A regional education authority equips technical colleges with jointed teaching robots and is tendering for serial bus robot servos. Each servo is one self-contained powered joint: it turns a link, reports its angle and takes commands on a shared line. It must fit the brackets, horns and cables that the colleges already own. Students will stall it and plug it in live, in dry indoor rooms. College technicians must be able to open it and change parts with ordinary hand tools.

The fixed link bolts to either of two parallel faces. The next link is a U-bracket, driven at the front and carried by a free wheel at the rear.

The maker is a small-drives firm with machining, gear cutting, grinding, moulding, presswork and electronics assembly. Its suppliers cover castings, sintered parts, heat treatment, plating, motors, bearings and sensors.

| Need | Target or limit |
|---|---|
| Volume | 3,000 a year |
| Steady load | 2 kg on a level 100 mm lever (1.96 N m) |
| Peak torque, up to 2 s | 7.85 N m at 12 V |
| Unloaded speed | 207°/s at 12 V |
| Travel | 310° commanded, and endless turning |
| Return to a commanded angle | within 1° |
| Supply; standby | 10 to 14.8 V DC; 15 mA at most |
| Bus and cables | RS485, chained; one 4-way JST XH and one 4-way Molex SPOX 5267 socket, 2.5 mm pitch |
| Length × width | 68 × 45 mm at most |
| Mass | 200 g at most |
| Mounting faces | 34 mm apart; six M2.5 threads each: at 4 mm before and 18 mm behind the output axis, ±17.3 mm across; at 45.3 mm behind, ±11 mm |
| Driven end | 30-tooth servo spline, 7.96 mm, M3 centre thread, tip 7 mm before the front face |
| Rear support | 8 mm boss on the output axis, M3 thread, end 4.8 mm behind the rear face |

## Design

**1. The 3 A sockets and the speed set the ratio**

Steady duty is 1.96 N m. The peak of 7.85 N m lasts 2 s at most.

I take a 22 × 22 mm coreless 12 V motor: 13,000 rpm, 1.6 ohm, 8.6 mN m per ampere. I assume 58% efficiency for a greased train of five meshes.

- Speed: 207°/s is 34.5 rpm, so the ratio may be at most 13,000/34.5 = 377.
- Current: the sockets carry 3 A. A stall draws I² × 1.6/12 from the feed, so the motor may take 4.7 A. The ratio must then be at least 7.85/(0.0086 × 4.7 × 0.58) = 335.

I choose 350:1. The peak needs 7.85/(350 × 0.58 × 0.0086) = 4.5 A, and the steady load 1.1 A, where the motor bears 2 A continuously.

**2. The motor stands beside the output axis**

A motor in line with the output and a planetary train would make a shorter case. But the spline and the rear boss leave only about 39 mm between them on that axis. The motor takes 22, two bearings 7.5, and magnet, air gap and board 6.5. That leaves 3 mm for a 350:1 gearbox.

So the motor stands parallel to the output, 30.3 mm away, with spur gears between. The tail threads at 45.3 mm already ask for a case of that length.

**3. Five meshes on three pins**

Four meshes would save a gear. With the last at 40:13, the other three would need 4.8:1 each. A 13-tooth, module 0.4 pinion then drives a 63-tooth wheel of 12.6 mm radius. Its axis is 13.25 mm from the output, so it would run into the 4.5 mm radius hub.

| Mesh | Teeth | Module | Centres | Common face |
|---|---|---|---|---|
| Motor to gear 1 | 12:52 | 0.3 | 9.6 mm | 1.2 mm |
| Gear 1 to 2 | 16:52 | 0.3 | 10.2 mm | 1.4 mm |
| Gear 2 to 3 | 16:48 | 0.3 | 9.6 mm | 2.1 mm |
| Gear 3 to 4 | 13:35 | 0.4 | 9.6 mm | 4.2 mm |
| Gear 4 to output | 13:40 | 0.5 | 13.25 mm | 7 mm |

Gears 2 and 4 share a pin, so the train folds back over the output wheel. Sideways, wheel 3 passes the output hub by 0.37 mm. Each pinion has a positive profile shift that clears undercut; its wheel has the same negative shift, so the centres stay standard.

The last mesh carries 7.85 N m/10 mm = 785 N. I estimate about 2,100 MPa on the flanks of the last three meshes at the peak, where 2,400 dents them, and 1,050 at the steady load. The compound gears and the output gear are therefore case-hardened 16MnCr5.

**4. The output shaft is held on both sides of its wheel**

The normal tooth force is 785/cos 20° = 835 N. The wheel's middle lies 6.3 mm from the lower bearing's middle, and the bearings are 20.25 mm apart. The front one takes 835 × 6.3/20.25 = 260 N, the lower one 575 N.

- Lower: 10 × 19 × 5 mm, static rating about 840 N.
- Front: 8 × 12 × 2.5 mm, about 275 N. Its 8 mm bore just passes over the spline.

The front bearing has almost nothing left for a side load in a stall. The next link is a U-bracket that also rests on the rear boss, but in a stall a 100 mm lever pushes with 78.5 N, and its half at the spline adds up to 39 × 24.2/20.25 = 47 N. That makes 307 N against 275, so the front cover needs a seat for a stronger bearing before release. A short horn alone must not be used at peak torque.

**5. The angle is read without contact on the output shaft**

A potentiometer has a dead sector and wears, so it cannot serve endless turning. A 6 × 2 mm magnet, magnetised across its diameter, sits on the shaft's inner end, 2.4 mm from the board's face. A 12-bit angle chip on that face reads it, about 0.09° a step. Gear play does not enter the reading, but the link still feels it.

**6. A milled aluminium case in three pieces**

At the peak the winding gives off 4.5² × 1.6 = 32 W. A moulded case would hold that heat in and need inserts for twelve mounting threads. A die casting would still need its bearing seats, pin holes and threads machined. At 3,000 a year I mill body and covers from 6061-T6.

- The body holds motor, lower bearing and all three pins, so one set-up fixes every gear centre; only the output shaft's front bearing and the pins' front ends sit in the cover.
- The flanges are 1.8 mm thick, and 4 mm at the M2.5 threads.
- The front cover's raised panel gives the front bearing and the first wheel the height they need.
- The front cover's spigot enters the body with 0.05 mm a side. A foot on the rear cover lets it fit one way only.

**7. The board reaches out to both sockets**

The board lies behind the motor, with a wing through each side wall that carries a socket. It rests on four lands free of copper; elsewhere its face is at least 0.8 mm from the body. Ledges in the rear cover, 0.2 mm behind the wings, catch the board when a plug is pushed in.

For live plugging, a clamp array guards the data lines, and an 8 A fuse and a surge diode guard the supply. An electronic fuse at each socket isn't in the model yet. The controller limits the motor to 4.6 A and cuts a stall back after 2 s. Comparators open the bridge at 5.5 A without it. The motor's two leads run through a notch in the board to a latched 6.5 A plug on its rear, so the board comes out without soldering.

**Making**

- Body and covers: milled, anodised red.
- Compound gears: wheel and pinion hobbed apart, because the wheel would block the hob. The wheel is pressed on the pinion's stub, laser-welded, and hardened with it.
- Output gear: turned, hobbed, spline broached, case-hardened, journals ground, nickelled.
- Pins 1 and 2: 100Cr6, turned, hardened, ground. Pin 3 is a bought needle roller.
- Motor pinion: 42CrMo4, turned, reamed, hobbed.
- Magnet carrier: turned brass. Label and two insulators: die-cut PET.
- Board: four-layer FR4, etched and reflowed.
- Bought: motor, bearings, magnet, shims, sockets, plug, screws.

**Assembly and service**

1. Press the pins into the body, each to its stop.
2. Press the pinion on the motor, stick on the film, insert the motor from the rear and screw it from the front.
3. Press the lower bearing on the output shaft, glue in carrier and magnet, and lower the shaft into the body.
4. Add shims and gears 4, 3, 2, 1, with grease.
5. Press on the front bearing and lower the front cover.
6. From the rear, screw in the board and push in the motor plug.
7. Fit the insulated rear cover with four M2 × 32 screws, then the label.

All eight screws have cross recesses. With the case screws out, both covers come off. Gear 1 then lifts out from the front; gears 2 to 4 come out together with the output shaft, because its front bearing overhangs wheels 2 and 3.

**Check against the brief**

- Steady load: to be tested. 1.1 A against 2 A; bearings at up to 77 and 146 N with the lever's push; gear life unproven.
- Peak torque: missed until the front bearing is stronger, then to be tested. Tooth flanks and pin 2 are weak spots too. A winding 28 K warmer has 1.78 ohm and draws 4.5² × 1.78/12 = 3 A, all that the sockets allow, so its heating must be worked out. On a 10 V supply the 3 A sockets allow √(3 × 10/1.6) = 4.3 A, about 7.5 N m.
- Speed: to be tested. 13,000/350 = 37.1 rpm, 223°/s before gear drag and the bridge's duty limit.
- Travel: met, no stop.
- Return within 1°: to be tested. I estimate 0.9° of play at the output. With the sensor's 0.09° step nothing is left for its other errors, so pin fits and tooth play must get tighter.
- Supply and standby: to be tested, about 11 mA estimated, 1 mA of it for the socket fuses.
- Bus and cables: both sockets are as asked, but servos chained on one feed share its 3 A, which two stalls exceed; open until the socket fuses are in.
- Size: met, 61.1 × 40.2 mm.
- Mass: met on estimate. I aim at 162 g; the pieces add up to about 173 g, which leaves 27 g for the board's undrawn parts.
- Mounting faces, spline and rear boss: met; faces 34 mm apart with the threads as listed, spline 7.96 mm with its tip at 7 mm, boss 8 mm with its end at 4.8 mm.
- Hand tools: met for opening and for changing gear 1, motor and board; gears 2 to 4 must go back together with the shaft, under its front bearing, which is still to be tried by hand. The pressed-in pins and the shaft's bearings need a press or puller. Spares therefore come as sets, ready to fit: body with pins, shaft with bearings and magnet, motor with pinion, film and plug. A worn pin then costs a body.
- Volume: suits batch machining; not costed.

Still open: there is no brake, so a loaded link can sink when the supply is cut. The board therefore needs a switch, which the model lacks so far, that puts a resistor across the motor whenever the bridge is off or without supply. It is to be a MOSFET that the turning motor itself switches on through two diodes, and that the controller holds off while the bridge works. A plain short at full speed would draw 6.8 A even at 12 V and could break teeth. The resistor has 7.5 ohm and the winding 1.6, and the diodes take about 1.2 V. At 14.8 V the current is then (14.8 − 1.2)/9.1 = 1.5 A at most, or 1.5 × 350 × 0.0086/0.58 = 7.8 N m at the output, and the steady load, which drives 1.96/(350 × 0.0086) = 0.65 A, sinks at (0.65 × 9.1 + 1.2)/(350 × 0.0086) = 2.37 rad/s, or 136°/s, at most. The buyer has yet to say whether that is slow enough. There are no seals, so it stays indoors. The controller's firmware alone can't guard the 3 A sockets: without any current limit, a stalled motor draws 7.5 A, and two chained servos in a stall draw 2 × 2.8 = 5.6 A through the first one's socket. Each socket therefore needs an electronic fuse on the board that opens above 3 A; it is to switch off such a chain, and must still be added and tested with live plugging and in a single stall, whose 2.8 A must not open it.

The model that follows shows the board with its sockets only, not its circuits. I will not release the servo before the stronger front bearing, the braking switch and the socket fuses have been added and tested.

design.py (build123d, millimetres) builds the pieces and their assembly, and ends with product, the parts list, where each made piece names the folder of its shop programs. Its other words: bodies: what moves as one, the first standing still; joins: how the copies of a body hold; joints: a tree, each at 0 in the pose drawn; couples: gears, screws, belts and cables; cables: drawn only; order: each copy with the way it comes from, and how far; show: about six seconds of the product at work; part_of: the larger machine; yearly: how many are made in a year; spec: the ratings, loads, sizes and flows of such a product; drives: what moves each axis; tools: tool points with their payload. Part 1 of 2:

FILE: design.py
"""Serial bus robot servo: coreless motor, five spur meshes, magnetic angle sensor and RS485 board in a milled case.

The case is drawn in the servo's frame: X along the case from the output axis, Y across it,
Z along the output axis toward the spline, from the face of the front flange.
"""
import math
from collections import namedtuple

from build123d import *


# Flanges, alike on both covers
NOSE, TAIL, HALF_WIDTH = -13, 48.1, 20.1
CORNER_X, CORNER_Y, CORNER_R = 7.5, 5.5, 1
FLANGE, FLANGE_CHAMFER = 1.8, 0.4
REAR_FACE = -34
BOSS_HEIGHT, BOSS_WIDTH, EDGE_BREAK = 4, 5.2, 0.2
SIDE_HOLE_X, HOLE_PITCH, SIDE_HOLE_Y, TAIL_HOLE_X = -4, 22, 17.3, 45.3
MOUNT_THREAD, MOUNT_SINK = 2.5, 0.25  # M2.5
MOUNT_HOLES = [(x, side * y) for x, y in ((SIDE_HOLE_X, SIDE_HOLE_Y), (SIDE_HOLE_X + HOLE_PITCH, SIDE_HOLE_Y), (TAIL_HOLE_X, HOLE_PITCH / 2)) for side in (1, -1)]
INSIDE_R, BOSS_CORNER_R, BOSS_ROOT = 1.3, 1.55, 0.5  # milled inside corners; the blend at the foot of walls and bosses

# Raised panels
PANEL_NOSE, PANEL_TAIL, PANEL_HALF, PANEL_R = -12.8, 42.2, 14.2, 1.6
PANEL_HEIGHT, PANEL_CHAMFER, PANEL_ROOT = 3.5, 1.5, 0.3
HORN_RECESS_D, HORN_RECESS_DEPTH, SHAFT_HOLE_D = 20.2, 0.3, 9
LABEL_X, LABEL_SIZE, LABEL_R, LABEL_DEPTH = 31.9, (11.4, 20.4), 3, 0.2
LABEL_GAP, FILM = 0.1, 0.15
IDLER_RECESS_D, IDLER_FLOOR = 16, -36
IDLER_STEP_D, IDLER_STEP, IDLER_D, IDLER_TOP, IDLER_CHAMFER = 10, 0.3, 8, -38.8, 0.5
CENTRE_THREAD, CENTRE_CORE, IDLER_THREAD_DEPTH, IDLER_DRILL_DEPTH = 3, 2.5, 5, 6  # M3
RELIEF_R, RELIEF_CORNER_R = 2.5, 1  # round the screw heads
ZERO_MARK_X, ZERO_MARK_D, ZERO_MARK_DEPTH = -11.7, 1.5, 1

# Body
BODY_FRONT, BODY_REAR = -BOSS_HEIGHT, REAR_FACE + BOSS_HEIGHT
BODY_TAIL, BODY_HALF, BODY_R = 42.6, 14.4, 2
WALL, REBATE, SPIGOT_GAP = 1.1, 0.5, 0.05
INNER_HALF = BODY_HALF - WALL
CHANNEL_FROM, CHANNEL_TO = 22, {1: 37.4, -1: 38.6}  # the upper and the lower plug's channel, as deep as the wall
SCREW_NOSE_X, SCREW_TAIL_X, SCREW_Y = -9.1, 38.8, 10.9
CASE_SCREWS = [(x, side * SCREW_Y) for x in (SCREW_NOSE_X, SCREW_TAIL_X) for side in (1, -1)]
SCREW_D, SCREW_PITCH, SCREW_CLEAR, HEAD_D, HEAD_HEIGHT = 2, 0.4, 2.2, 4, 1.6  # M2 pan head
CASE_SCREW_L, MOTOR_SCREW_L, BOARD_SCREW_L = 32, 3, 5
HEAD_BORE_D, HEAD_SEAT, MOTOR_HEAD_SEAT = 4.3, -32.3, -3
CASE_THREAD_END, CASE_DRILL_END = 0.4, 1.4
POST_R, COVER_POST_R, REAR_POST_R = 2.2, 2, 3.3  # metal round the case screws
CHAMBER_NOSE, CHAMBER_END_R, CHAMBER_CORNER_R, CHAMBER_SLANT = -10.9, 3, 1.6, 48
DECK_TOP, DECK_UNDER, STEP_TOP = -16.8, -22.8, -9.4
SLANT_X, SLANT_Y = -3.6, 5.2  # the deep rooms pass the nose's screw posts on a slant
PEDESTAL_WIDTH, PEDESTAL_R = 3.5, 2.6  # carries pin 3
MOTOR_SEAT_R, MOTOR_SEAT_TOP, MOTOR_SEAT_FLAT = 12, -2.4, 39.9
TIP_GAP, LEAD_IN = 0.25, 0.3

# Inside the covers
CEILING, END_FLOAT = -0.3, 0.1
COVER_MOTOR_HALF, WAIST_R = 12.25, 3
PINION_POCKET, PINION_POCKET_TOP = (24.5, 40, 8.4, 3.2), 2.6  # from x, to x, half width, corners
PIN_BOSS_R, PIN_HOLE_TOP = 2.4, 3
REAR_FLOOR, REAR_INNER_NOSE, REAR_INNER_TAIL, REAR_INNER_HALF = -35, -10.9, 40.5, 12.4
REAR_SPIGOT_X, REAR_SPIGOT_HALF = (-4.5, 19), 6
IDLER_BACK_D, IDLER_BACK_TOP = 6, -31.2
TAIL_POCKET_FLOOR, TAIL_POCKET_MARGIN = -30.5, 1.6  # under the sockets' solder tails
INSULATOR_GAP = 0.4

# Motor: 22 x 22 coreless, 12 V, 13000 rpm, 1.6 ohm, 8.6 mN m an ampere, 2 A for good
MOTOR_D, MOTOR_L, MOTOR_GAP, MOTOR_FRONT = 22, 22, 0.1, -3.9
MOTOR_BOSS_D, MOTOR_BOSS_FIT, MOTOR_BOSS_H, MOTOR_CAP = 6, 0.02, 1, 2.5
MOTOR_SHAFT_D, MOTOR_SHAFT_L, MOTOR_SHAFT_IN = 2, 6, 20
MOTOR_SCREW_Y, MOTOR_THREAD_DEPTH = 6.5, 3.5
MOTOR_CAP_D, MOTOR_LEAD_X, MOTOR_FILM_FLAT = 21, 9, 7.5  # the leads leave the end cap beside the film's flat
MOTOR_PINION_L, KNURL = 4.2, 0.04

# Gear train, 350 : 1, case-hardened. Each compound gear is a wheel pressed and welded on the round stub of its pinion
# At the peak torque the last three meshes bear about 2100 MPa on the flanks (2400 dents them) and 900 at the roots; at the rated torque 1050 and 220
Gear = namedtuple("Gear", "module teeth shift")
PRESSURE_ANGLE = 20
MOTOR_PINION = Gear(0.3, 12, 0.5)
WHEELS = {1: Gear(0.3, 52, -0.5), 2: Gear(0.3, 52, -0.5), 3: Gear(0.3, 48, -0.25), 4: Gear(0.4, 35, -0.35)}
PINIONS = {1: Gear(0.3, 16, 0.5), 2: Gear(0.3, 16, 0.25), 3: Gear(0.4, 13, 0.35), 4: Gear(0.5, 13, 0.4)}
OUTPUT_WHEEL = Gear(0.5, 40, -0.4)
BACKLASH, ROOT_FILLET = 0.02, 0.4  # off each tooth; in modules
WHEEL_Z = {1: -0.3, 2: -2, 3: -4.5, 4: -9.2}  # the wheel's underside
WHEEL_WIDTH = {1: 1.2, 2: 1.4, 3: 2.1, 4: 4.2}
PINION_LENGTH = {1: 1.8, 2: 2.5, 3: 4.7, 4: 7.4}
STUB_D, STUB_PRESS, STUB_LEAD_IN = {1: 4, 2: 4, 3: 4, 4: 5}, 0.02, 0.15
COLLAR, TOOTH_CHAMFER = 0.2, 0.1  # the stub stands proud of its wheel as a thrust face
# The bores are sized after welding: the fourth is ground after hardening.
AXLE_D, RUNNING_FIT = {1: 2, 2: 2.5, 3: 2, 4: 3}, 0.03  # the other three are too fine to grind, so they are reamed and have 0.04 of play instead of being lapped
SHIM_D, SHIM, SHIM_GAP = {2: 4, 3: 4, 4: 5}, 0.2, 0.1  # under gears 2 to 4

# Gear pins, pressed into the body to a stop: the first to its collar, the others to the floors of their holes
PIN_OF = {1: 1, 2: 2, 3: 3, 4: 2}
PIN_FOOT_D, PIN_UNDER, PIN_PRESS = {1: AXLE_D[1], 2: AXLE_D[4], 3: AXLE_D[3]}, 0.01, 0.02  # all are ground that much under size
PIN_TOP, PIN_L = {1: 2.6, 2: 2.6, 3: 2.4}, {1: 6.3, 2: 26, 3: 15.8}  # the third is a needle roller, DIN 5402-3
PIN_EDGE, PIN_DOME, PIN_SINK, PIN_COLLAR_D = 0.2, 0.6, 0.15, 3.4
PIN_TAPER, PIN_CONE = 0.8, 0.5  # lengths of the second pin's lead-in and of its step
PIN_3_BEARING = 93  # direction from pin 2 to pin 3

# Output shaft, bearings and magnet
SPLINE_TEETH, SPLINE_D, SPLINE_ROOT_D, SPLINE_LAND = 30, 7.96, 7.16, 0.09  # servo horn spline 30T: a V serration of 80 degrees
SPLINE_TIP, SPLINE_CHAMFER, SPLINE_SINK = 7, 0.5, 0.6
SPLINE_END, RUN_OUT_R, RUN_OUT_D = 2.8, 0.5, 7.1  # the grooves end in a round chip groove instead of fading out
SPLINE_THREAD_DEPTH, SPLINE_DRILL_DEPTH = 6, 8
INDEX_X, INDEX_D, INDEX_DEPTH = -2.8, 0.6, 0.2  # the zero dot on the spline's end
HUB_D, HUB_ROOT, HUB_RING_D, HUB_RING = 9, 0.5, 11.6, 0.2
OUTPUT_WHEEL_TOP, OUTPUT_WHEEL_WIDTH = -9.5, 7
# Both bearings are pressed on the shaft (k5) and slide in their seats (H7); the shaft has its end float between the seats' shoulders.
# The last mesh loads them with 260 and 575 N at the peak torque, against static ratings of 275 and 840 N, and with a quarter of that at the rated torque.
# The next link must be a U-bracket that also rests on the idler boss: a short horn on the spline alone would overload the front one in a stall.
Bearing = namedtuple("Bearing", "bore outside width inner_land outer_land z")
FRONT_BEARING = Bearing(8, 12, 2.5, 9.2, 10.9, CEILING)  # MR128
LOWER_BEARING = Bearing(10, 19, 5, 12.9, 16, DECK_TOP - 5)  # 6800
FRONT_SEAT_TOP = FRONT_BEARING.z + FRONT_BEARING.width + END_FLOAT
BEARING_RELIEF, DECK_HOLE_D, JOURNAL_PRESS = 0.2, 16.6, 0.004
SHAFT_END, SHAFT_BORE_D, SHAFT_BORE_DEPTH, SHAFT_CORE_D, SHAFT_CORE_DEPTH = -21.5, 6, 5, 5.8, 14
CARRIER_D, CARRIER_L, CARRIER_STEM_L = 7.6, 2.5, 4
MAGNET_D, MAGNET_L, GLUE_GAP = 6, 2, 0.05

# Board: it touches the body only on four lands that are free of copper, at nose, tail and screws
BOARD_TOP, BOARD_THICK, BOARD_GAP, WING_GAP, BOARD_R = -26.4, 1.6, 0.4, 0.3, 1
BOARD_UNDER = BOARD_TOP - BOARD_THICK
LEDGE_TOP = BOARD_UNDER - 0.2  # clear of the thickest laminate
STAND_OFF, NOSE_LAND_X, TAIL_LAND_X, SCREW_LAND_R, PIN_BLOCK_R = 0.8, -9.7, 34.2, 2.4, 2.9
BOARD_SCREW_X, BOARD_SCREW_Y = CHANNEL_FROM - SCREW_LAND_R, 10.2
BOARD_SCREWS = [(BOARD_SCREW_X, side * BOARD_SCREW_Y) for side in (1, -1)]
BOARD_THREAD_DEPTH, BOARD_DRILL_DEPTH = 4.2, 5.2
LEAD_D, LEAD_BEND, LEAD_LOOP, LEAD_NOTCH_X, LEAD_NOTCH_HALF = 1.2, 3.6, -32.4, 35.5, 5.2

# Motor's plug and socket: Molex Pico-Lock, 2 ways at 2.0 pitch, 6.5 A, keyed and latched; lengths from the socket's middle toward its mouth
LOCK_X, LOCK_PITCH, LOCK_HEIGHT, LOCK_HALF = 23, 2, 2, 3.95
LOCK_BACK, LOCK_FLOOR, LOCK_MOUTH, LOCK_PLUG_END = -3.4, -1.9, 4.2, 5.7
LOCK_WALL, LOCK_SKIN, LOCK_GAP, LOCK_KEY = 0.65, 0.25, 0.05, 0.5
LOCK_WINDOW, LOCK_BARB, LOCK_BLADE, LOCK_TAIL = (1.2, 2.7), 0.35, (0.6, 0.2), 0.65

# Sockets: JST XH B4B-XH-A above, Molex SPOX 5267-04A below, both 4 ways at 2.5 pitch
Socket = namedtuple("Socket", "x side depth height row pin hole")  # row: from the back wall to the pins
XH = Socket(29.7, 1, 5.75, 7, 3.4, 0.64, 0.95)  # square pins
SPOX = Socket(31.5, -1, 4.9, 5.9, 1.8, 0.7, 0.85)  # round pins
SOCKET_L, SOCKET_WALL, SOCKET_FLOOR, SOCKET_R, SOCKET_BACK = 12.4, 0.75, 1.8, 0.3, INNER_HALF + 0.15
WAYS, WAY_PITCH, CONTACT_TAIL, CONTACT_SUNK = 4, 2.5, 3.4, 0.7
LATCH_SLOT, LATCH_DEPTH, KEY_SLIT, KEY_CORNER = 1.4, 4.2, 0.8, 1
XH_GUARD, XH_GUARD_INSIDE, XH_GUARD_TOP = (22.4, 36.8, HALF_WIDTH), (23.1, 36.3, 19.35), -23  # from x, to x, out to y
SPOX_GUARD, SPOX_GUARD_INSIDE, SPOX_GUARD_TOP = (22.2, 39.5, 19.4), (22.9, 38.8, 18.7), -26.4
GUARD_FOOT, GUARD_FLARE, GUARD_INSIDE_R, LEDGE = BODY_HALF + 0.05, 1.3, 0.8, 1
COVER_KEY = (24.4, 25.6, INNER_HALF + 0.1)  # the low guard's foot enters the body's window, so the cover fits one way only
UNBROKEN_X = (20.1, 41.6)  # no edge break where the guards are in the chamfer mill's way
GROOVE_FROM, GROOVE_TO, GROOVE_DEPTH, GROOVE_END = 24.8, 34.6, 0.25, -31.8


def centres(pinion, wheel):
    return pinion.module * (pinion.teeth + wheel.teeth) / 2


def tip_d(gear):
    return gear.module * (gear.teeth + 2 + 2 * gear.shift)


def root_d(gear):
    return gear.module * (gear.teeth - 2.5 + 2 * gear.shift)


def polar(radius, degrees, about=(0, 0)):
    return about[0] + radius * math.cos(math.radians(degrees)), about[1] + radius * math.sin(math.radians(degrees))


# The axes of the train follow from its centre distances
MOTOR_X = 30.3
PIN_1_X = MOTOR_X - centres(MOTOR_PINION, WHEELS[1])
SECOND_CENTRES, LAST_CENTRES = centres(PINIONS[1], WHEELS[2]), centres(PINIONS[4], OUTPUT_WHEEL)
PIN_2_BEARING = -math.degrees(math.acos((LAST_CENTRES**2 + PIN_1_X**2 - SECOND_CENTRES**2) / (2 * LAST_CENTRES * PIN_1_X)))
PIN_AT = {1: (PIN_1_X, 0), 2: polar(LAST_CENTRES, PIN_2_BEARING)}
PIN_AT[3] = polar(centres(PINIONS[2], WHEELS[3]), PIN_3_BEARING, PIN_AT[2])
GEAR_AT = {n: PIN_AT[pin] for n, pin in PIN_OF.items()}
GEAR_TOP = {n: WHEEL_Z[n] + WHEEL_WIDTH[n] + COLLAR for n in WHEELS}
GEAR_FOOT = {n: WHEEL_Z[n] - PINION_LENGTH[n] for n in WHEELS}
PIN_MOUTH, PIN_END = {1: MOTOR_SEAT_TOP, 2: DECK_TOP, 3: STEP_TOP}, {pin: PIN_TOP[pin] - PIN_L[pin] for pin in PIN_L}
PIN_HOLE_D = {pin: round(size - PIN_UNDER - PIN_PRESS, 2) for pin, size in PIN_FOOT_D.items()}
MOTOR_SCREWS = [(MOTOR_X, MOTOR_SCREW_Y), (MOTOR_X, -MOTOR_SCREW_Y)]
LOCK_WAYS = (LOCK_PITCH / 2, -LOCK_PITCH / 2)
UP = (Align.CENTER, Align.CENTER, Align.MIN)


# Outlines


def rounded(corners):
    """A face through corners (x, y, radius), each rounded by its own radius."""
    runs = []
    for before, (x, y, radius), after in zip([corners[-1], *corners], corners, [*corners[1:], corners[0]]):
        corner = Vector(x, y)
        back, on = ((Vector(*p[:2]) - corner).normalized() for p in (before, after))
        half = math.radians(back.get_angle(on)) / 2
        reach = radius / math.tan(half)
        runs.append((corner + back * reach, corner + (back + on).normalized() * (radius / math.sin(half) - radius), corner + on * reach))
    edges = []
    for (start, middle, end), following in zip(runs, [*runs[1:], runs[0]]):
        if start != end:
            edges.append(Edge.make_three_point_arc(start, middle, end))
        if end != following[0]:
            edges.append(Edge.make_line(end, following[0]))
    face = Face(Wire(edges))
    return face if face.normal_at().Z > 0 else -face


def flipped(corners):
    """The same corners on the other side of the centreline, in the order that closes an outline."""
    return [(x, -y, radius) for x, y, radius in reversed(corners) if y]


def symmetric(corners):
    return rounded(corners + flipped(corners))


def disc(at, diameter):
    return Face(Wire.make_circle(diameter / 2, Plane((*at, 0))))


def patch(x0, x1, y0, y1, radius=0):
    return rounded([(x0, y0, radius), (x1, y0, radius), (x1, y1, radius), (x0, y1, radius)])


def prism(outline, z0, z1, mode=Mode.ADD):
    """Extrudes an outline between two heights of the part that is being built."""
    return extrude(outline.moved(Pos(Z=z0)).faces(), z1 - z0, dir=(0, 0, 1), mode=mode)


def bore(places, diameter, z0, z1, sink=0, drilled=None):
    """Holes from the mouth at z0 to z1, with a lead-in; drilled: (core diameter, z) goes on to a drill's point."""
    way, radius = math.copysign(1, z1 - z0), diameter / 2
    wall = [(radius + sink, z0), (radius, z0 + way * sink)] if sink else [(radius, z0)]
    floor = [(drilled[0] / 2, z1), (drilled[0] / 2, drilled[1]), (0, drilled[1] + way * 0.3 * drilled[0])] if drilled else [(0, z1)]
    tool = Solid.revolve(Face(Wire.make_polygon([(r, 0, z) for r, z in [(0, z0), *wall, (radius, z1), *floor]])), 360, Axis.Z)
    with Locations(*places):
        add(tool, mode=Mode.SUBTRACT)


def edges_at(part, z):
    return part.edges().filter_by(Plane.XY).filter_by_position(Axis.Z, z - 0.001, z + 0.001)


def flange_outline(nose=NOSE):
    nose_y = HALF_WIDTH - CORNER_Y * (NOSE + CORNER_X - nose) / CORNER_X
    return symmetric([(nose, nose_y, CORNER_R), (NOSE + CORNER_X, HALF_WIDTH, CORNER_R), (TAIL - CORNER_X, HALF_WIDTH, CORNER_R), (TAIL, HALF_WIDTH - CORNER_Y, CORNER_R)])


def panel_outline():
    return patch(PANEL_NOSE, PANEL_TAIL, -PANEL_HALF, PANEL_HALF, PANEL_R)


def rear_panel_outline():
    """The panel with a relief for the screw head at each corner."""
    y, x0, x1, r = SCREW_Y - RELIEF_R, SCREW_NOSE_X + RELIEF_R, SCREW_TAIL_X - RELIEF_R, RELIEF_CORNER_R
    return symmetric([(PANEL_NOSE, y, r), (x0, y, RELIEF_R), (x0, PANEL_HALF, r), (x1, PANEL_HALF, r), (x1, y, RELIEF_R), (PANEL_TAIL, y, r)])


def channel_outline(side):
    return patch(CHANNEL_FROM, CHANNEL_TO[side], side * INNER_HALF, side * HALF_WIDTH)


def body_outline(inset=0):
    return patch(NOSE + inset, BODY_TAIL - inset, inset - BODY_HALF, BODY_HALF - inset, BODY_R - inset)


def seat_side(channel, corner=BODY_R):
    """One side of a cover's wall with its three bosses; channel: the corners beside the socket."""
    first, second, half, out, r = SIDE_HOLE_X, SIDE_HOLE_X + HOLE_PITCH, BOSS_WIDTH / 2, HALF_WIDTH + 2, BOSS_CORNER_R
    inner, outer = HOLE_PITCH / 2 - half, HOLE_PITCH / 2 + half
    return [
        (NOSE, BODY_HALF, BODY_R), (first - half, BODY_HALF, r), (first - half, out, 0), (first + half, out, 0), (first + half, BODY_HALF, r),
        (second - half, BODY_HALF, r), (second - half, out, 0), *channel,
        (BODY_TAIL - 1.4, BODY_HALF, corner), (BODY_TAIL - 0.4, outer, r), (TAIL + 2, outer, 0), (TAIL + 2, inner, 0), (BODY_TAIL, inner, r),
    ]


def front_wall_outline():
    """The wall and its bosses, which run on past the flange's edge."""
    x, r = SIDE_HOLE_X + HOLE_PITCH + BOSS_WIDTH / 2, BOSS_CORNER_R
    upper, lower = ([(x, HALF_WIDTH + 2, 0), (x, INNER_HALF, r), (end - 0.5, INNER_HALF, r), (end + 0.3, BODY_HALF, 0.5)] for end in CHANNEL_TO.values())
    return rounded(seat_side(upper) + flipped(seat_side(lower)))


def rear_wall_outline():
    (x0, x1, y), r = SPOX_GUARD, BOSS_CORNER_R
    upper = [(XH_GUARD[1], HALF_WIDTH + 2, 0), (XH_GUARD[1], BODY_HALF + 2, 2), (XH_GUARD[1] + 2, BODY_HALF, r)]
    lower = [(x0 - 4.1, HALF_WIDTH + 2, 0), (x0 - 0.6, y, r), (x1, y, 0.5), (x1, BODY_HALF, INSIDE_R)]
    return rounded(seat_side(upper) + flipped(seat_side(lower, CORNER_R)))


def front_seat_outline():
    return (front_wall_outline() & flange_outline()).face()


def rear_seat_outline():
    return (rear_wall_outline() & flange_outline()).face()


def nose_corners(nose, half, post, radius):
    """A pocket's corners round the screw post at the nose."""
    return [(nose, SCREW_Y - post, radius), (SCREW_NOSE_X + post, SCREW_Y - post, post), (SCREW_NOSE_X + post, half, radius)]


def slant_corners(nose):
    return [(nose, SLANT_Y, CHAMBER_END_R), (SLANT_X, INNER_HALF, CHAMBER_END_R)]


def tail_corners(tail, half, post, radius):
    return [(SCREW_TAIL_X - post, half, radius), (SCREW_TAIL_X - post, SCREW_Y - post, post), (tail, SCREW_Y - post, radius)]


def motor_wall_corners():
    """A pocket's end at the wall round the motor."""
    apex = MOTOR_X - MOTOR_SEAT_R / math.sin(math.radians(CHAMBER_SLANT))
    return [(apex + INNER_HALF / math.tan(math.radians(CHAMBER_SLANT)), INNER_HALF, CHAMBER_END_R), (apex, 0, MOTOR_SEAT_R)]


def wheel_room(n):
    return disc(GEAR_AT[n], tip_d(WHEELS[n]) + 2 * TIP_GAP)


def motor_seat_outline():
    with BuildSketch(mode=Mode.PRIVATE) as seat:
        add(disc((MOTOR_X, 0), 2 * MOTOR_SEAT_R))
        add(symmetric([(NOSE, BODY_HALF, 0), *tail_corners(MOTOR_SEAT_FLAT, BODY_HALF, POST_R, 0)]), mode=Mode.INTERSECT)
        add([wheel_room(3), wheel_room(4)], mode=Mode.SUBTRACT)
    return seat.sketch.face()


def chamber_outline():
    return symmetric(nose_corners(CHAMBER_NOSE, INNER_HALF, POST_R, CHAMBER_CORNER_R) + motor_wall_corners())


def well_outline():
    """The gear chamber below its step, round the pedestal of pin 3."""
    x, y = PIN_AT[3]
    with BuildSketch(mode=Mode.PRIVATE) as well:
        add(symmetric(slant_corners(CHAMBER_NOSE) + motor_wall_corners()))
        add(patch(x - PEDESTAL_WIDTH / 2, MOTOR_X, y - PEDESTAL_WIDTH / 2, y + PEDESTAL_WIDTH / 2, PEDESTAL_WIDTH / 2), mode=Mode.SUBTRACT)
        fillet([v for v in well.vertices() if v.X > x + 1 and abs(abs(v.Y - y) - PEDESTAL_WIDTH / 2) < 0.001], PEDESTAL_R)
    return well.sketch.face()


def board_room_outline():
    """The body's room for the board, open to both channels."""
    return symmetric([*nose_corners(NOSE + WALL, INNER_HALF, POST_R, INSIDE_R), (CHANNEL_FROM, INNER_HALF, 0), (CHANNEL_FROM, HALF_WIDTH, 0), *tail_corners(BODY_TAIL - WALL, HALF_WIDTH, POST_R, INSIDE_R)])


def stand_off_outline():
    """The air gap between the board's copper and the body: all of the floor but the four lands."""
    r, y = SCREW_LAND_R, BOARD_SCREW_Y - SCREW_LAND_R
    land = [(BOARD_SCREW_X - r, INNER_HALF, INSIDE_R), (BOARD_SCREW_X - r, y, r), (BOARD_SCREW_X + r, y, r), (BOARD_SCREW_X + r, HALF_WIDTH, 0)]
    return symmetric([*slant_corners(NOSE_LAND_X), *land, (TAIL_LAND_X, HALF_WIDTH, 0)])


def sensor_room_outline():
    """The room between deck and board, round the block that holds pin 2."""
    (x, y), end, r = PIN_AT[2], BOARD_SCREW_X - SCREW_LAND_R, PIN_BLOCK_R
    block = [(end, INNER_HALF, INSIDE_R), (end, y + r, INSIDE_R), (x - r, y + r, r), (x - r, -INNER_HALF, INSIDE_R)]
    return rounded(slant_corners(NOSE_LAND_X) + block + flipped(slant_corners(NOSE_LAND_X)))


def front_room_outline():
    x = SIDE_HOLE_X + HOLE_PITCH
    waist = [(x, INNER_HALF, WAIST_R), (x + WAIST_R, COVER_MOTOR_HALF, WAIST_R)]
    return symmetric(nose_corners(CHAMBER_NOSE, INNER_HALF, COVER_POST_R, INSIDE_R) + waist + tail_corners(BODY_TAIL - WALL, COVER_MOTOR_HALF, COVER_POST_R, INSIDE_R))


def front_spigot_outline():
    with BuildSketch(mode=Mode.PRIVATE) as spigot:
        add(body_outline(WALL + SPIGOT_GAP))
        add(front_room_outline(), mode=Mode.SUBTRACT)
        add(patch(SCREW_NOSE_X + COVER_POST_R, CHANNEL_FROM, -HALF_WIDTH, HALF_WIDTH), mode=Mode.SUBTRACT)
        add(patch(MOTOR_X, TAIL, COVER_POST_R - SCREW_Y, SCREW_Y - COVER_POST_R), mode=Mode.SUBTRACT)
    return spigot.sketch


def pin_boss_outline():
    """Holds pin 3 and keeps its gear down; hollowed for the two wheels that pass it."""
    with BuildSketch(mode=Mode.PRIVATE) as boss:
        add(disc(PIN_AT[3], 2 * PIN_BOSS_R))
        add([wheel_room(1), wheel_room(2)], mode=Mode.SUBTRACT)
    return boss.sketch.face()


def pinion_pocket_outline():
    x0, x1, half, radius = PINION_POCKET
    return patch(x0, x1, -half, half, radius)


def rear_room_outline(gap=0):
    half, post, radius = REAR_INNER_HALF - gap, REAR_POST_R + gap, INSIDE_R - gap
    return symmetric(nose_corners(REAR_INNER_NOSE + gap, half, post, radius) + tail_corners(REAR_INNER_TAIL - gap, half, post, radius))


def rear_spigot_outline():
    """Four strips that enter the body's walls."""
    with BuildSketch(mode=Mode.PRIVATE) as spigot:
        add([patch(*REAR_SPIGOT_X, -HALF_WIDTH, HALF_WIDTH), patch(NOSE, TAIL, -REAR_SPIGOT_HALF, REAR_SPIGOT_HALF)])
        add(body_outline(WALL + SPIGOT_GAP), mode=Mode.INTERSECT)
        add(rear_room_outline(), mode=Mode.SUBTRACT)
    return spigot.sketch


def open_box(inside, side, radius, inset=0):
    """The inside of a socket's guard, open toward the body."""
    x0, x1, y = inside
    return rounded([(x0, 0, 0), (x1, 0, 0), (x1, side * (y - inset), radius), (x0, side * (y - inset), radius)])


def guard_outline(socket):
    if socket is XH:
        x0, x1, y = XH_GUARD
        foot = [(x1, BODY_HALF + 2, 2), (x1 + GUARD_FLARE, BODY_HALF + 2 - GUARD_FLARE, 0), (x1 + GUARD_FLARE, GUARD_FOOT, 0)]
        return rounded([(x0, GUARD_FOOT, 0), (x0, y, 0.3), (x1, y, 0.3), *foot])
    (x0, x1, y), (key_end, key_foot, key_y) = SPOX_GUARD, COVER_KEY
    return rounded([(x0, -key_y, 0), (x0, -y, 0.5), (x1, -y, 0.5), (x1, -GUARD_FOOT, 0), (key_foot, -GUARD_FOOT, INSIDE_R), (key_end, -key_y, 0)])


def guard_inside(socket):
    return open_box(XH_GUARD_INSIDE if socket is XH else SPOX_GUARD_INSIDE, socket.side, GUARD_INSIDE_R)


def groove_outline():
    return patch(GROOVE_FROM, GROOVE_TO, HALF_WIDTH - GROOVE_DEPTH, HALF_WIDTH + 4, INSIDE_R)


def contacts(socket):
    """Where a socket's pins stand."""
    return [(socket.x + (k - (WAYS - 1) / 2) * WAY_PITCH, socket.side * (SOCKET_BACK + socket.row)) for k in range(WAYS)]


def tail_pocket_outline(socket):
    """Room for the solder tails; the ledge round it catches the board when a plug is pushed in."""
    (x0, _), *_, (x1, _) = contacts(socket)
    y = (XH_GUARD_INSIDE if socket is XH else SPOX_GUARD_INSIDE)[2]
    return open_box((x0 - TAIL_POCKET_MARGIN, min(x1 + TAIL_POCKET_MARGIN, SCREW_TAIL_X - POST_R - 0.3), y), socket.side, INSIDE_R, LEDGE)


def board_outline():
    nose, tail, half, post, r = NOSE + WALL + BOARD_GAP, BODY_TAIL - WALL - BOARD_GAP, INNER_HALF - BOARD_GAP, POST_R + BOARD_GAP, BOARD_R

    def side(inside, wing_end=None):
        x0, x1, y = inside[0] + WING_GAP, min(inside[1] - WING_GAP, SCREW_TAIL_X - post), inside[2] - WING_GAP
        end = [(wing_end, y, r), (wing_end, INNER_HALF + BOARD_GAP, 0.8), (x1, INNER_HALF + BOARD_GAP, 0.8)] if wing_end else [(x1, y, r)]
        return [*nose_corners(nose, half, post, r), (x0, half, r), (x0, y, r), *end, (x1, SCREW_Y - post, post), (tail, SCREW_Y - post, r), (tail, LEAD_NOTCH_HALF, r), (LEAD_NOTCH_X, LEAD_NOTCH_HALF, r)]

    return rounded(side(XH_GUARD_INSIDE) + flipped(side(SPOX_GUARD_INSIDE, CHANNEL_TO[-1] - BOARD_GAP)))


def motor_film_outline():
    return (disc((0, 0), MOTOR_CAP_D) & patch(-MOTOR_D, MOTOR_FILM_FLAT, -MOTOR_D, MOTOR_D)).face()


def tooth_outline(gear):
    """Involute teeth, the first on +X."""
    angle, pitch = math.radians(PRESSURE_ANGLE), gear.module * gear.teeth / 2
    base, tip, root = pitch * math.cos(angle), tip_d(gear) / 2, root_d(gear) / 2
    thick = gear.module * (math.pi / 2 + 2 * gear.shift * math.tan(angle)) - BACKLASH

    def flank(radius, centre, side):
        pressure = math.acos(min(base / radius, 1))
        half = thick / (2 * pitch) + math.tan(angle) - angle - math.tan(pressure) + pressure
        return polar(radius, centre + side * math.degrees(half))

    step, edges = 360 / gear.teeth, []
    start = max(base, root + ROOT_FILLET * gear.module)
    for centre in (k * step for k in range(gear.teeth)):
        rising, falling = ([flank(r, centre, side) for r in (start, (start + tip) / 2, tip)] for side in (-1, 1))
        edges += [Edge.make_three_point_arc(*rising), Edge.make_three_point_arc(rising[2], polar(tip, centre), falling[2]), Edge.make_three_point_arc(*falling[::-1])]
        edges.append(Edge.make_three_point_arc(falling[0], polar(root, centre + step / 2), flank(start, centre + step, -1)))
    return Face(Wire(edges))


def spline_groove(k):
    """The corners of a V groove, drawn on a little past the tips; the first groove is on +X."""
    tip, root, step, past = SPLINE_D / 2, SPLINE_ROOT_D / 2, 360 / SPLINE_TEETH, 0.03
    mouth, foot = step / 2 - math.degrees(SPLINE_LAND / 2 / tip), math.degrees(SPLINE_LAND / 2 / root)
    mouth += (mouth - foot) * past / (tip - root)
    return [polar(radius, k * step + angle) for radius, angle in ((tip + past, -mouth), (root, -foot), (root, foot), (tip + past, mouth))]


def turned(profile, mode=Mode.ADD):
    """Revolves a profile of (radius, z) or (radius, z, corner radius) about Z."""
    return revolve(Plane.XZ * rounded([(*corner, 0)[:3] for corner in profile]), Axis.Z, mode=mode)


# The case


def flange_with_panel(panel, face, way):
    """A cover's outside: the flange with its face at that height, and the raised panel, which rises that way."""
    top = face + way * PANEL_HEIGHT
    with BuildPart(mode=Mode.PRIVATE) as cover:
        prism(flange_outline(NOSE - 4), face - way * FLANGE, face)
        chamfer(edges_at(cover, face), FLANGE_CHAMFER)
        prism(panel, face, top)
        chamfer(edges_at(cover, top), EDGE_BREAK)
        fillet(cover.faces().filter_by(Plane.XY).filter_by_position(Axis.Z, face - 0.01, face + 0.01)[0].inner_wires()[0].edges(), PANEL_ROOT)
        prism(flange_outline(), face - way * FLANGE, top, Mode.INTERSECT)  # the nose is flush, without a chamfer
    with BuildPart(mode=Mode.PRIVATE) as bevel:
        prism(panel_outline(), top - way * (PANEL_CHAMFER + 0.1), top)
        waste = bevel.part
        chamfer(edges_at(bevel, top), PANEL_CHAMFER)
    return cover.part - (waste - bevel.part)


def wall_with_bosses(outline, z0, z1):
    """A cover's wall, blended into the flange at z0."""
    way = math.copysign(1, z1 - z0)
    with BuildPart(mode=Mode.PRIVATE) as wall:
        prism(patch(NOSE - 5, TAIL + 5, -HALF_WIDTH - 5, HALF_WIDTH + 5), z0 - way * BOSS_ROOT, z0)
        prism(outline, z0, z1)
        fillet(wall.faces().filter_by(Plane.XY).filter_by_position(Axis.Z, z0 - 0.01, z0 + 0.01)[0].inner_wires()[0].edges(), BOSS_ROOT)
        prism(flange_outline(), z0 - way * BOSS_ROOT, z1, Mode.INTERSECT)
        chamfer(edges_at(wall, z1), EDGE_BREAK)
    return wall.part


def make_front_cover():
    bearing_top, recess = FRONT_SEAT_TOP, PANEL_HEIGHT - HORN_RECESS_DEPTH
    with BuildPart() as cover:
        add(flange_with_panel(panel_outline(), 0, 1))
        add(wall_with_bosses(front_wall_outline(), -FLANGE, BODY_FRONT))
        for outline in (front_room_outline(), wheel_room(2)):
            prism(outline, BODY_FRONT, CEILING, Mode.SUBTRACT)
        prism(front_spigot_outline(), BODY_FRONT - REBATE, BODY_FRONT + EDGE_BREAK)
        prism(pin_boss_outline(), GEAR_TOP[3] + END_FLOAT, CEILING)
        prism(wheel_room(1), CEILING, GEAR_TOP[1] + END_FLOAT, Mode.SUBTRACT)
        prism(pinion_pocket_outline(), CEILING, PINION_POCKET_TOP, Mode.SUBTRACT)
        bore([(0, 0)], FRONT_BEARING.outside, CEILING, bearing_top, LEAD_IN)
        bore([(0, 0)], FRONT_BEARING.outer_land, bearing_top, bearing_top + BEARING_RELIEF)  # clears the inner ring
        bore([(0, 0)], SHAFT_HOLE_D, recess, bearing_top, EDGE_BREAK)
        bore([(0, 0)], HORN_RECESS_D, PANEL_HEIGHT, recess)
        prism(label_outline(), PANEL_HEIGHT - LABEL_DEPTH, PANEL_HEIGHT, Mode.SUBTRACT)
        for pin, at in PIN_AT.items():
            bore([at], AXLE_D[pin] + RUNNING_FIT, GEAR_TOP[pin] + END_FLOAT, PIN_HOLE_TOP, PIN_SINK)  # a sliding fit
        bore(CASE_SCREWS, SCREW_D, BODY_FRONT - REBATE, CASE_THREAD_END, EDGE_BREAK, (SCREW_D - SCREW_PITCH, CASE_DRILL_END))
        bore(MOUNT_HOLES, MOUNT_THREAD, 0, -FLANGE, MOUNT_SINK)
        bore(MOUNT_HOLES, MOUNT_THREAD, BODY_FRONT, -FLANGE, MOUNT_SINK)
    return cover.part


def make_body():
    front_floor = BODY_FRONT - REBATE
    with BuildPart() as body:
        prism(body_outline(), BODY_REAR, BODY_FRONT)
        chamfer(body.edges().filter_by(Plane.XY), EDGE_BREAK)  # the seams
        for side in (1, -1):
            prism(channel_outline(side), BODY_REAR, BODY_FRONT, Mode.SUBTRACT)
        prism(body_outline(WALL), front_floor, BODY_FRONT, Mode.SUBTRACT)
        prism(motor_seat_outline(), front_floor, MOTOR_SEAT_TOP)
        for outline in (chamber_outline(), wheel_room(3), wheel_room(4)):
            prism(outline, STEP_TOP, front_floor, Mode.SUBTRACT)
        prism(well_outline(), DECK_TOP, STEP_TOP, Mode.SUBTRACT)
        prism(board_room_outline(), BODY_REAR, BOARD_TOP, Mode.SUBTRACT)
        prism(stand_off_outline(), BOARD_TOP, BOARD_TOP + STAND_OFF, Mode.SUBTRACT)
        prism(sensor_room_outline(), BOARD_TOP, DECK_UNDER, Mode.SUBTRACT)
        bore([(MOTOR_X, 0)], MOTOR_D + MOTOR_GAP, BOARD_TOP, MOTOR_FRONT)  # breaks through the seat's flat as a slit
        bore([(MOTOR_X, 0)], MOTOR_BOSS_D, MOTOR_FRONT, MOTOR_SEAT_TOP)
        bore(MOTOR_SCREWS, HEAD_BORE_D, MOTOR_SEAT_TOP, MOTOR_HEAD_SEAT)
        bore(MOTOR_SCREWS, SCREW_CLEAR, MOTOR_HEAD_SEAT, MOTOR_FRONT)
        bore([(0, 0)], LOWER_BEARING.outside, DECK_TOP, LOWER_BEARING.z, LEAD_IN)
        bore([(0, 0)], DECK_HOLE_D, LOWER_BEARING.z, DECK_UNDER)
        for pin, end in (PIN_END | {1: MOTOR_FRONT}).items():
            bore([PIN_AT[pin]], PIN_HOLE_D[pin], PIN_MOUTH[pin], end, PIN_SINK)
        bore(CASE_SCREWS, SCREW_CLEAR, front_floor, BODY_REAR)
        bore(BOARD_SCREWS, SCREW_D, BOARD_TOP, BOARD_TOP + BOARD_THREAD_DEPTH, EDGE_BREAK, (SCREW_D - SCREW_PITCH, BOARD_TOP + BOARD_DRILL_DEPTH))
    return body.part


def make_rear_cover():
    inner, top = REAR_FACE + FLANGE, REAR_FACE - PANEL_HEIGHT
    with BuildPart() as cover:
        add(flange_with_panel(rear_panel_outline(), REAR_FACE, -1))
        add(wall_with_bosses(rear_wall_outline(), inner, BODY_REAR))
        prism(rear_seat_outline() & patch(*UNBROKEN_X, -HALF_WIDTH, HALF_WIDTH), inner, BODY_REAR)
        for socket, height in ((XH, XH_GUARD_TOP), (SPOX, SPOX_GUARD_TOP)):
            prism(guard_outline(socket), BODY_REAR, height)
            if socket is XH:
                chamfer(edges_at(cover, height), EDGE_BREAK)
            prism(guard_inside(socket), LEDGE_TOP, height, Mode.SUBTRACT)
            prism(tail_pocket_outline(socket), TAIL_POCKET_FLOOR, LEDGE_TOP, Mode.SUBTRACT)
        prism(groove_outline(), GROOVE_END, XH_GUARD_TOP, Mode.SUBTRACT)
        prism(rear_spigot_outline(), BODY_REAR, BODY_REAR + REBATE)
        prism(rear_room_outline(), REAR_FLOOR, BODY_REAR, Mode.SUBTRACT)
        prism(disc((0, 0), IDLER_BACK_D), REAR_FLOOR, IDLER_BACK_TOP)  # keeps the idler's thread blind
        bore([(0, 0)], IDLER_RECESS_D, top, IDLER_FLOOR, LEAD_IN)
        step, radius = IDLER_FLOOR - IDLER_STEP, IDLER_D / 2
        turned([(0, IDLER_FLOOR), (IDLER_STEP_D / 2, IDLER_FLOOR), (IDLER_STEP_D / 2, step), (radius, step), (radius, IDLER_TOP + IDLER_CHAMFER), (radius - IDLER_CHAMFER, IDLER_TOP), (0, IDLER_TOP)])
        bore([(0, 0)], CENTRE_THREAD, IDLER_TOP, IDLER_TOP + IDLER_THREAD_DEPTH, MOUNT_SINK, (CENTRE_CORE, IDLER_TOP + IDLER_DRILL_DEPTH))
        bore([(ZERO_MARK_X, 0)], ZERO_MARK_D, top, top + ZERO_MARK_DEPTH)
        bore(CASE_SCREWS, HEAD_BORE_D, REAR_FACE, HEAD_SEAT)
        bore(CASE_SCREWS, SCREW_CLEAR, HEAD_SEAT, BODY_REAR)
        bore(MOUNT_HOLES, MOUNT_THREAD, REAR_FACE, inner, MOUNT_SINK)
        bore(MOUNT_HOLES, MOUNT_THREAD, BODY_REAR, inner, MOUNT_SINK)
    return cover.part


def label_outline(gap=0):
    x, y = (size / 2 - gap for size in LABEL_SIZE)
    return patch(LABEL_X - x, LABEL_X + x, -y, y, LABEL_R - gap)


def make_label():
    with BuildPart() as label:
        prism(label_outline(LABEL_GAP), 0, FILM)
    return label.part


def make_insulator():
    with BuildPart() as sheet:
        prism(rear_room_outline(INSULATOR_GAP), 0, FILM)
        bore([(0, 0)], IDLER_BACK_D + 2 * INSULATOR_GAP, 0, FILM)
    return sheet.part


def make_motor_insulator():
    """Stuck on the motor's end, between it and the board."""
    with BuildPart() as sheet:
        prism(motor_film_outline(), 0, FILM)
    return sheet.part


def make_board():
    """Turned over, so that its top, which carries the parts, faces the rear cover."""
    with BuildPart() as board:
        prism(board_outline(), 0, BOARD_THICK)
        bore(BOARD_SCREWS, SCREW_CLEAR, 0, BOARD_THICK)
        for socket in (XH, SPOX):
            bore(contacts(socket), socket.hole, 0, BOARD_THICK)
        mirror(about=Plane.XZ, mode=Mode.REPLACE)
    return board.part

# The gear train


def make_output_gear():
    """Wheel, hub, both journals and the spline in one piece."""
    lower, front = ((bearing.bore + JOURNAL_PRESS) / 2 for bearing in (LOWER_BEARING, FRONT_BEARING))
    hub, ring, spline = HUB_D / 2, HUB_RING_D / 2, SPLINE_D / 2
    ring_top = OUTPUT_WHEEL_TOP + HUB_RING
    with BuildPart() as gear:
        turned([
            (0, SHAFT_END), (lower - LEAD_IN, SHAFT_END), (lower, SHAFT_END + LEAD_IN), (lower, DECK_TOP), (ring, DECK_TOP), (ring, ring_top), (hub, ring_top, HUB_ROOT),
            (hub, FRONT_BEARING.z), (front, FRONT_BEARING.z), (front, SPLINE_END), (spline, SPLINE_END), (spline, SPLINE_TIP - SPLINE_CHAMFER), (spline - SPLINE_CHAMFER, SPLINE_TIP), (0, SPLINE_TIP),
        ])
        with Locations((0, 0, SPLINE_END)):
            Torus(RUN_OUT_D / 2 + RUN_OUT_R, RUN_OUT_R, mode=Mode.SUBTRACT)
        prism(Sketch([Face(Wire.make_polygon(spline_groove(k))) for k in range(SPLINE_TEETH)]), SPLINE_END, SPLINE_TIP, Mode.SUBTRACT)
        prism(tooth_outline(OUTPUT_WHEEL), OUTPUT_WHEEL_TOP - OUTPUT_WHEEL_WIDTH, OUTPUT_WHEEL_TOP)
        bore([(0, 0)], CENTRE_THREAD, SPLINE_TIP, SPLINE_TIP - SPLINE_THREAD_DEPTH, SPLINE_SINK, (CENTRE_CORE, SPLINE_TIP - SPLINE_DRILL_DEPTH))
        bore([(0, 0)], SHAFT_BORE_D, SHAFT_END, SHAFT_END + SHAFT_BORE_DEPTH, LEAD_IN, (SHAFT_CORE_D, SHAFT_END + SHAFT_CORE_DEPTH))
        bore([(INDEX_X, 0)], INDEX_D, SPLINE_TIP, SPLINE_TIP - INDEX_DEPTH / 2, drilled=(INDEX_D, SPLINE_TIP - INDEX_DEPTH))
    return gear.part


def compound_pinion(n):
    """Z = 0 is the shoulder on which the wheel stops."""
    top, foot = WHEEL_WIDTH[n] + COLLAR, -PINION_LENGTH[n]
    with BuildPart(mode=Mode.PRIVATE) as pinion:
        prism(tooth_outline(PINIONS[n]), foot, 0)
        prism(disc((0, 0), STUB_D[n] + STUB_PRESS), 0, top)
        chamfer(edges_at(pinion, top), STUB_LEAD_IN)
        for face in (foot, top):
            bore([(0, 0)], AXLE_D[n] + RUNNING_FIT, face, 0, TOOTH_CHAMFER)
    return pinion.part


def compound_wheel(n):
    with BuildPart(mode=Mode.PRIVATE) as wheel:
        prism(tooth_outline(WHEELS[n]), 0, WHEEL_WIDTH[n])
        bore([(0, 0)], STUB_D[n], 0, WHEEL_WIDTH[n], STUB_LEAD_IN)
    return wheel.part


def make_first_pinion():
    return compound_pinion(1)


def make_second_pinion():
    return compound_pinion(2)


def make_third_pinion():
    return compound_pinion(3)


def make_fourth_pinion():
    return compound_pinion(4)


def make_first_wheel():
    return compound_wheel(1)


def make_second_wheel():
    return compound_wheel(2)


def make_third_wheel():
    return compound_wheel(3)


def make_fourth_wheel():
    return compound_wheel(4)


def make_motor_pinion():
    with BuildPart() as pinion:
        prism(tooth_outline(MOTOR_PINION), 0, MOTOR_PINION_L)
        bore([(0, 0)], MOTOR_SHAFT_D, 0, MOTOR_PINION_L, TOOTH_CHAMFER)
    return pinion.part


def make_first_pin():
    """The collar stops the pin short of the motor, and is the first gear's thrust face."""
    radius, collar, end, top = (AXLE_D[1] - PIN_UNDER) / 2, PIN_COLLAR_D / 2, PIN_END[1], PIN_TOP[1]
    with BuildPart() as pin:
        turned([
            (0, end), (radius - PIN_EDGE, end), (radius, end + PIN_EDGE), (radius, PIN_MOUTH[1]), (collar, PIN_MOUTH[1]), (collar, GEAR_FOOT[1]),
            (radius, GEAR_FOOT[1]), (radius, top - PIN_EDGE), (radius - PIN_EDGE, top), (0, top),
        ])
    return pin.part


def make_second_pin():
    """Thick in the deck and in the fourth gear, thinner in the second gear and the cover."""
    thick, thin, end, top = (AXLE_D[4] - PIN_UNDER) / 2, (AXLE_D[2] - PIN_UNDER) / 2, PIN_END[2], PIN_TOP[2]
    with BuildPart() as pin:
        turned([(0, end), (thick - PIN_EDGE, end), (thick, end + PIN_TAPER), (thick, GEAR_TOP[4] - PIN_CONE), (thin, GEAR_TOP[4]), (thin, top, PIN_DOME), (0, top)])
    return pin.part


def make_magnet_carrier():
    """Z = 0 is the shoulder that stops on the shaft's end."""
    stem, cup = (SHAFT_BORE_D - GLUE_GAP) / 2, CARRIER_D / 2
    with BuildPart() as carrier:
        turned([(0, -CARRIER_L), (cup - LEAD_IN, -CARRIER_L), (cup, LEAD_IN - CARRIER_L), (cup, 0), (stem, 0), (stem, CARRIER_STEM_L - LEAD_IN), (stem - LEAD_IN, CARRIER_STEM_L), (0, CARRIER_STEM_L)])
        bore([(0, 0)], MAGNET_D + GLUE_GAP, -CARRIER_L, MAGNET_L - CARRIER_L)
    return carrier.part


# Bought parts


def make_motor():
    with BuildPart() as motor:
        radius, cap = MOTOR_D / 2, MOTOR_CAP - MOTOR_L
        turned([(0, -MOTOR_L), (MOTOR_CAP_D / 2, -MOTOR_L), (MOTOR_CAP_D / 2, cap), (radius, cap), (radius, -LEAD_IN), (radius - LEAD_IN, 0), (0, 0)])
        prism(disc((0, 0), MOTOR_BOSS_D - MOTOR_BOSS_FIT), 0, MOTOR_BOSS_H)
        bore([(0, 0)], MOTOR_SHAFT_D + RUNNING_FIT, MOTOR_BOSS_H, -MOTOR_SHAFT_IN)
        bore([(0, MOTOR_SCREW_Y), (0, -MOTOR_SCREW_Y)], SCREW_D, 0, -MOTOR_THREAD_DEPTH)
    return motor.part


def make_motor_shaft():
    with BuildPart() as shaft:
        prism(disc((0, 0), MOTOR_SHAFT_D), END_FLOAT - MOTOR_SHAFT_IN, MOTOR_SHAFT_L)
        prism(disc((0, 0), MOTOR_SHAFT_D + KNURL), MOTOR_SHAFT_L - MOTOR_PINION_L, MOTOR_SHAFT_L)
        chamfer(edges_at(shaft, MOTOR_SHAFT_L), EDGE_BREAK)
    return shaft.part


def inner_ring(bearing):
    with BuildPart(mode=Mode.PRIVATE) as ring:
        prism(disc((0, 0), bearing.inner_land), 0, bearing.width)
        for face in (0, bearing.width):
            bore([(0, 0)], bearing.bore, face, bearing.width / 2, EDGE_BREAK)
    return ring.part


def outer_ring(bearing):
    cage, land, outside, width, edge = bearing.inner_land / 2 + 0.05, bearing.outer_land / 2, bearing.outside / 2, bearing.width, 0.15
    with BuildPart(mode=Mode.PRIVATE) as ring:
        turned([(cage, LEAD_IN), (land, LEAD_IN), (land, 0), (outside - edge, 0), (outside, edge), (outside, width - edge), (outside - edge, width), (land, width), (land, width - LEAD_IN), (cage, width - LEAD_IN)])
    return ring.part


def make_front_inner_ring():
    return inner_ring(FRONT_BEARING)


def make_front_outer_ring():
    return outer_ring(FRONT_BEARING)


def make_lower_inner_ring():
    return inner_ring(LOWER_BEARING)


def make_lower_outer_ring():
    return outer_ring(LOWER_BEARING)


def make_third_pin():
    with BuildPart() as roller:
        prism(disc((0, 0), AXLE_D[3] - PIN_UNDER), 0, PIN_L[3])
        fillet(roller.edges().filter_by(GeomType.CIRCLE), PIN_EDGE)
    return roller.part


def shim(n):
    with BuildPart(mode=Mode.PRIVATE) as washer:
        prism(disc((0, 0), SHIM_D[n]), 0, SHIM)
        bore([(0, 0)], AXLE_D[n] + SHIM_GAP, 0, SHIM)
    return washer.part


def make_small_shim():
    return shim(3)


def make_middle_shim():
    return shim(2)


def make_large_shim():
    return shim(4)


def make_magnet():
    with BuildPart() as magnet:
        prism(disc((0, 0), MAGNET_D), 0, MAGNET_L)
        chamfer(magnet.edges().filter_by(GeomType.CIRCLE), 0.15)
    return magnet.part


def pan_screw(length):
    """An M2 pan head screw with its cross recess."""
    radius, head = SCREW_D / 2, HEAD_D / 2
    with BuildPart(mode=Mode.PRIVATE) as screw:
        turned([(0, -length), (radius - 0.25, -length), (radius, 0.25 - length), (radius, 0), (head, 0), (head, HEAD_HEIGHT), (0, HEAD_HEIGHT)])
        fillet(edges_at(screw, HEAD_HEIGHT), 0.9)
        with BuildSketch(Plane.XZ, Plane.YZ):
            Polygon((-1.1, HEAD_HEIGHT), (-0.3, 0.4), (0.3, 0.4), (1.1, HEAD_HEIGHT), align=None)
        extrude(amount=0.25, both=True, mode=Mode.SUBTRACT)
    return screw.part


def make_case_screw():
    return pan_screw(CASE_SCREW_L)


def make_motor_screw():
    return pan_screw(MOTOR_SCREW_L)


def make_board_screw():
    return pan_screw(BOARD_SCREW_L)


def contact_outline(socket):
    half = socket.pin / 2
    return patch(-half, half, -half, half) if socket is XH else disc((0, 0), socket.pin)


def contact_holes(socket):
    for x, _ in contacts(socket):
        prism(contact_outline(socket).moved(Pos(x - socket.x, socket.side * socket.row)), 0, SOCKET_FLOOR, Mode.SUBTRACT)


def make_xh_socket():
    """The back wall, which faces the body, is on Y = 0."""
    x, y, wall = SOCKET_L / 2, XH.depth, SOCKET_WALL
    with BuildPart() as socket:
        prism(patch(-x, x, 0, y, SOCKET_R), 0, XH.height)
        prism(patch(wall - x, x - wall, wall, y - wall), SOCKET_FLOOR, XH.height, Mode.SUBTRACT)
        with Locations((0, y, XH.height - LATCH_DEPTH)), GridLocations((WAYS - 1) * WAY_PITCH, 0, 2, 1):
            Box(LATCH_SLOT, 3 * wall, LATCH_DEPTH, align=UP, mode=Mode.SUBTRACT)
        contact_holes(XH)
    return socket.part


def make_spox_socket():
    x, y, wall, key = SOCKET_L / 2, -SPOX.depth, SOCKET_WALL, KEY_CORNER
    with BuildPart() as socket:
        prism(rounded([(key - x, 0, SOCKET_R), (x, 0, SOCKET_R), (x, y, SOCKET_R), (-x, y, SOCKET_R), (-x, -key, SOCKET_R)]), 0, SPOX.height)
        prism(rounded([(key + 0.3 - x, -wall, 0), (x - wall, -wall, 0), (x - wall, y + wall, 0), (wall - x, y + wall, 0), (wall - x, -key - 0.3, 0)]), SOCKET_FLOOR, SPOX.height, Mode.SUBTRACT)
        prism(patch(-x, x, y + wall, y + wall + KEY_SLIT), SOCKET_FLOOR, SPOX.height, Mode.SUBTRACT)
        with Locations((0, -wall, SOCKET_FLOOR)), GridLocations(WAY_PITCH, 0, WAYS - 1, 1):
            Box(0.6, 0.6, SPOX.height - SOCKET_FLOOR - 0.4, align=UP)  # ribs between the ways
        contact_holes(SPOX)
    return socket.part


def contact_pin(socket):
    with BuildPart(mode=Mode.PRIVATE) as pin:
        prism(contact_outline(socket), -CONTACT_TAIL, socket.height - CONTACT_SUNK)
        chamfer(pin.edges().filter_by(Plane.XY), 0.15)
    return pin.part


def make_xh_contact():
    return contact_pin(XH)


def make_spox_contact():
    return contact_pin(SPOX)


def lock_blades(x0, x1):
    """The ways of the motor socket's two contacts."""
    width, thick = LOCK_BLADE
    for y in LOCK_WAYS:
        prism(patch(x0, x1, y - width / 2, y + width / 2), (LOCK_HEIGHT - thick) / 2, (LOCK_HEIGHT + thick) / 2, Mode.SUBTRACT)


def make_motor_socket():
    """Lies on the board at Z = 0 and opens toward +X; a rib under its roof keys the plug."""
    half, roof = LOCK_HALF - LOCK_WALL, LOCK_HEIGHT - LOCK_SKIN
    with BuildPart() as socket:
        prism(patch(LOCK_BACK, LOCK_MOUTH, -LOCK_HALF, LOCK_HALF, SOCKET_R), 0, LOCK_HEIGHT)
        prism(patch(LOCK_FLOOR, LOCK_MOUTH, -half, half), LOCK_SKIN, roof, Mode.SUBTRACT)
        prism(patch(*LOCK_WINDOW, -LOCK_HALF, LOCK_HALF), LOCK_SKIN, roof, Mode.SUBTRACT)
        prism(patch(LOCK_FLOOR, LOCK_WINDOW[0], -LOCK_KEY / 2, LOCK_KEY / 2), roof - LOCK_KEY, roof)
        lock_blades(LOCK_BACK, LOCK_FLOOR)
    return socket.part


def make_motor_contact():
    width, thick = LOCK_BLADE
    with BuildPart() as contact:
        prism(patch(LOCK_BACK, LOCK_WINDOW[0], -width / 2, width / 2), (LOCK_HEIGHT - thick) / 2, (LOCK_HEIGHT + thick) / 2)
        prism(patch(LOCK_BACK - LOCK_TAIL, LOCK_BACK, -width / 2, width / 2), 0, (LOCK_HEIGHT + thick) / 2)
    return contact.part
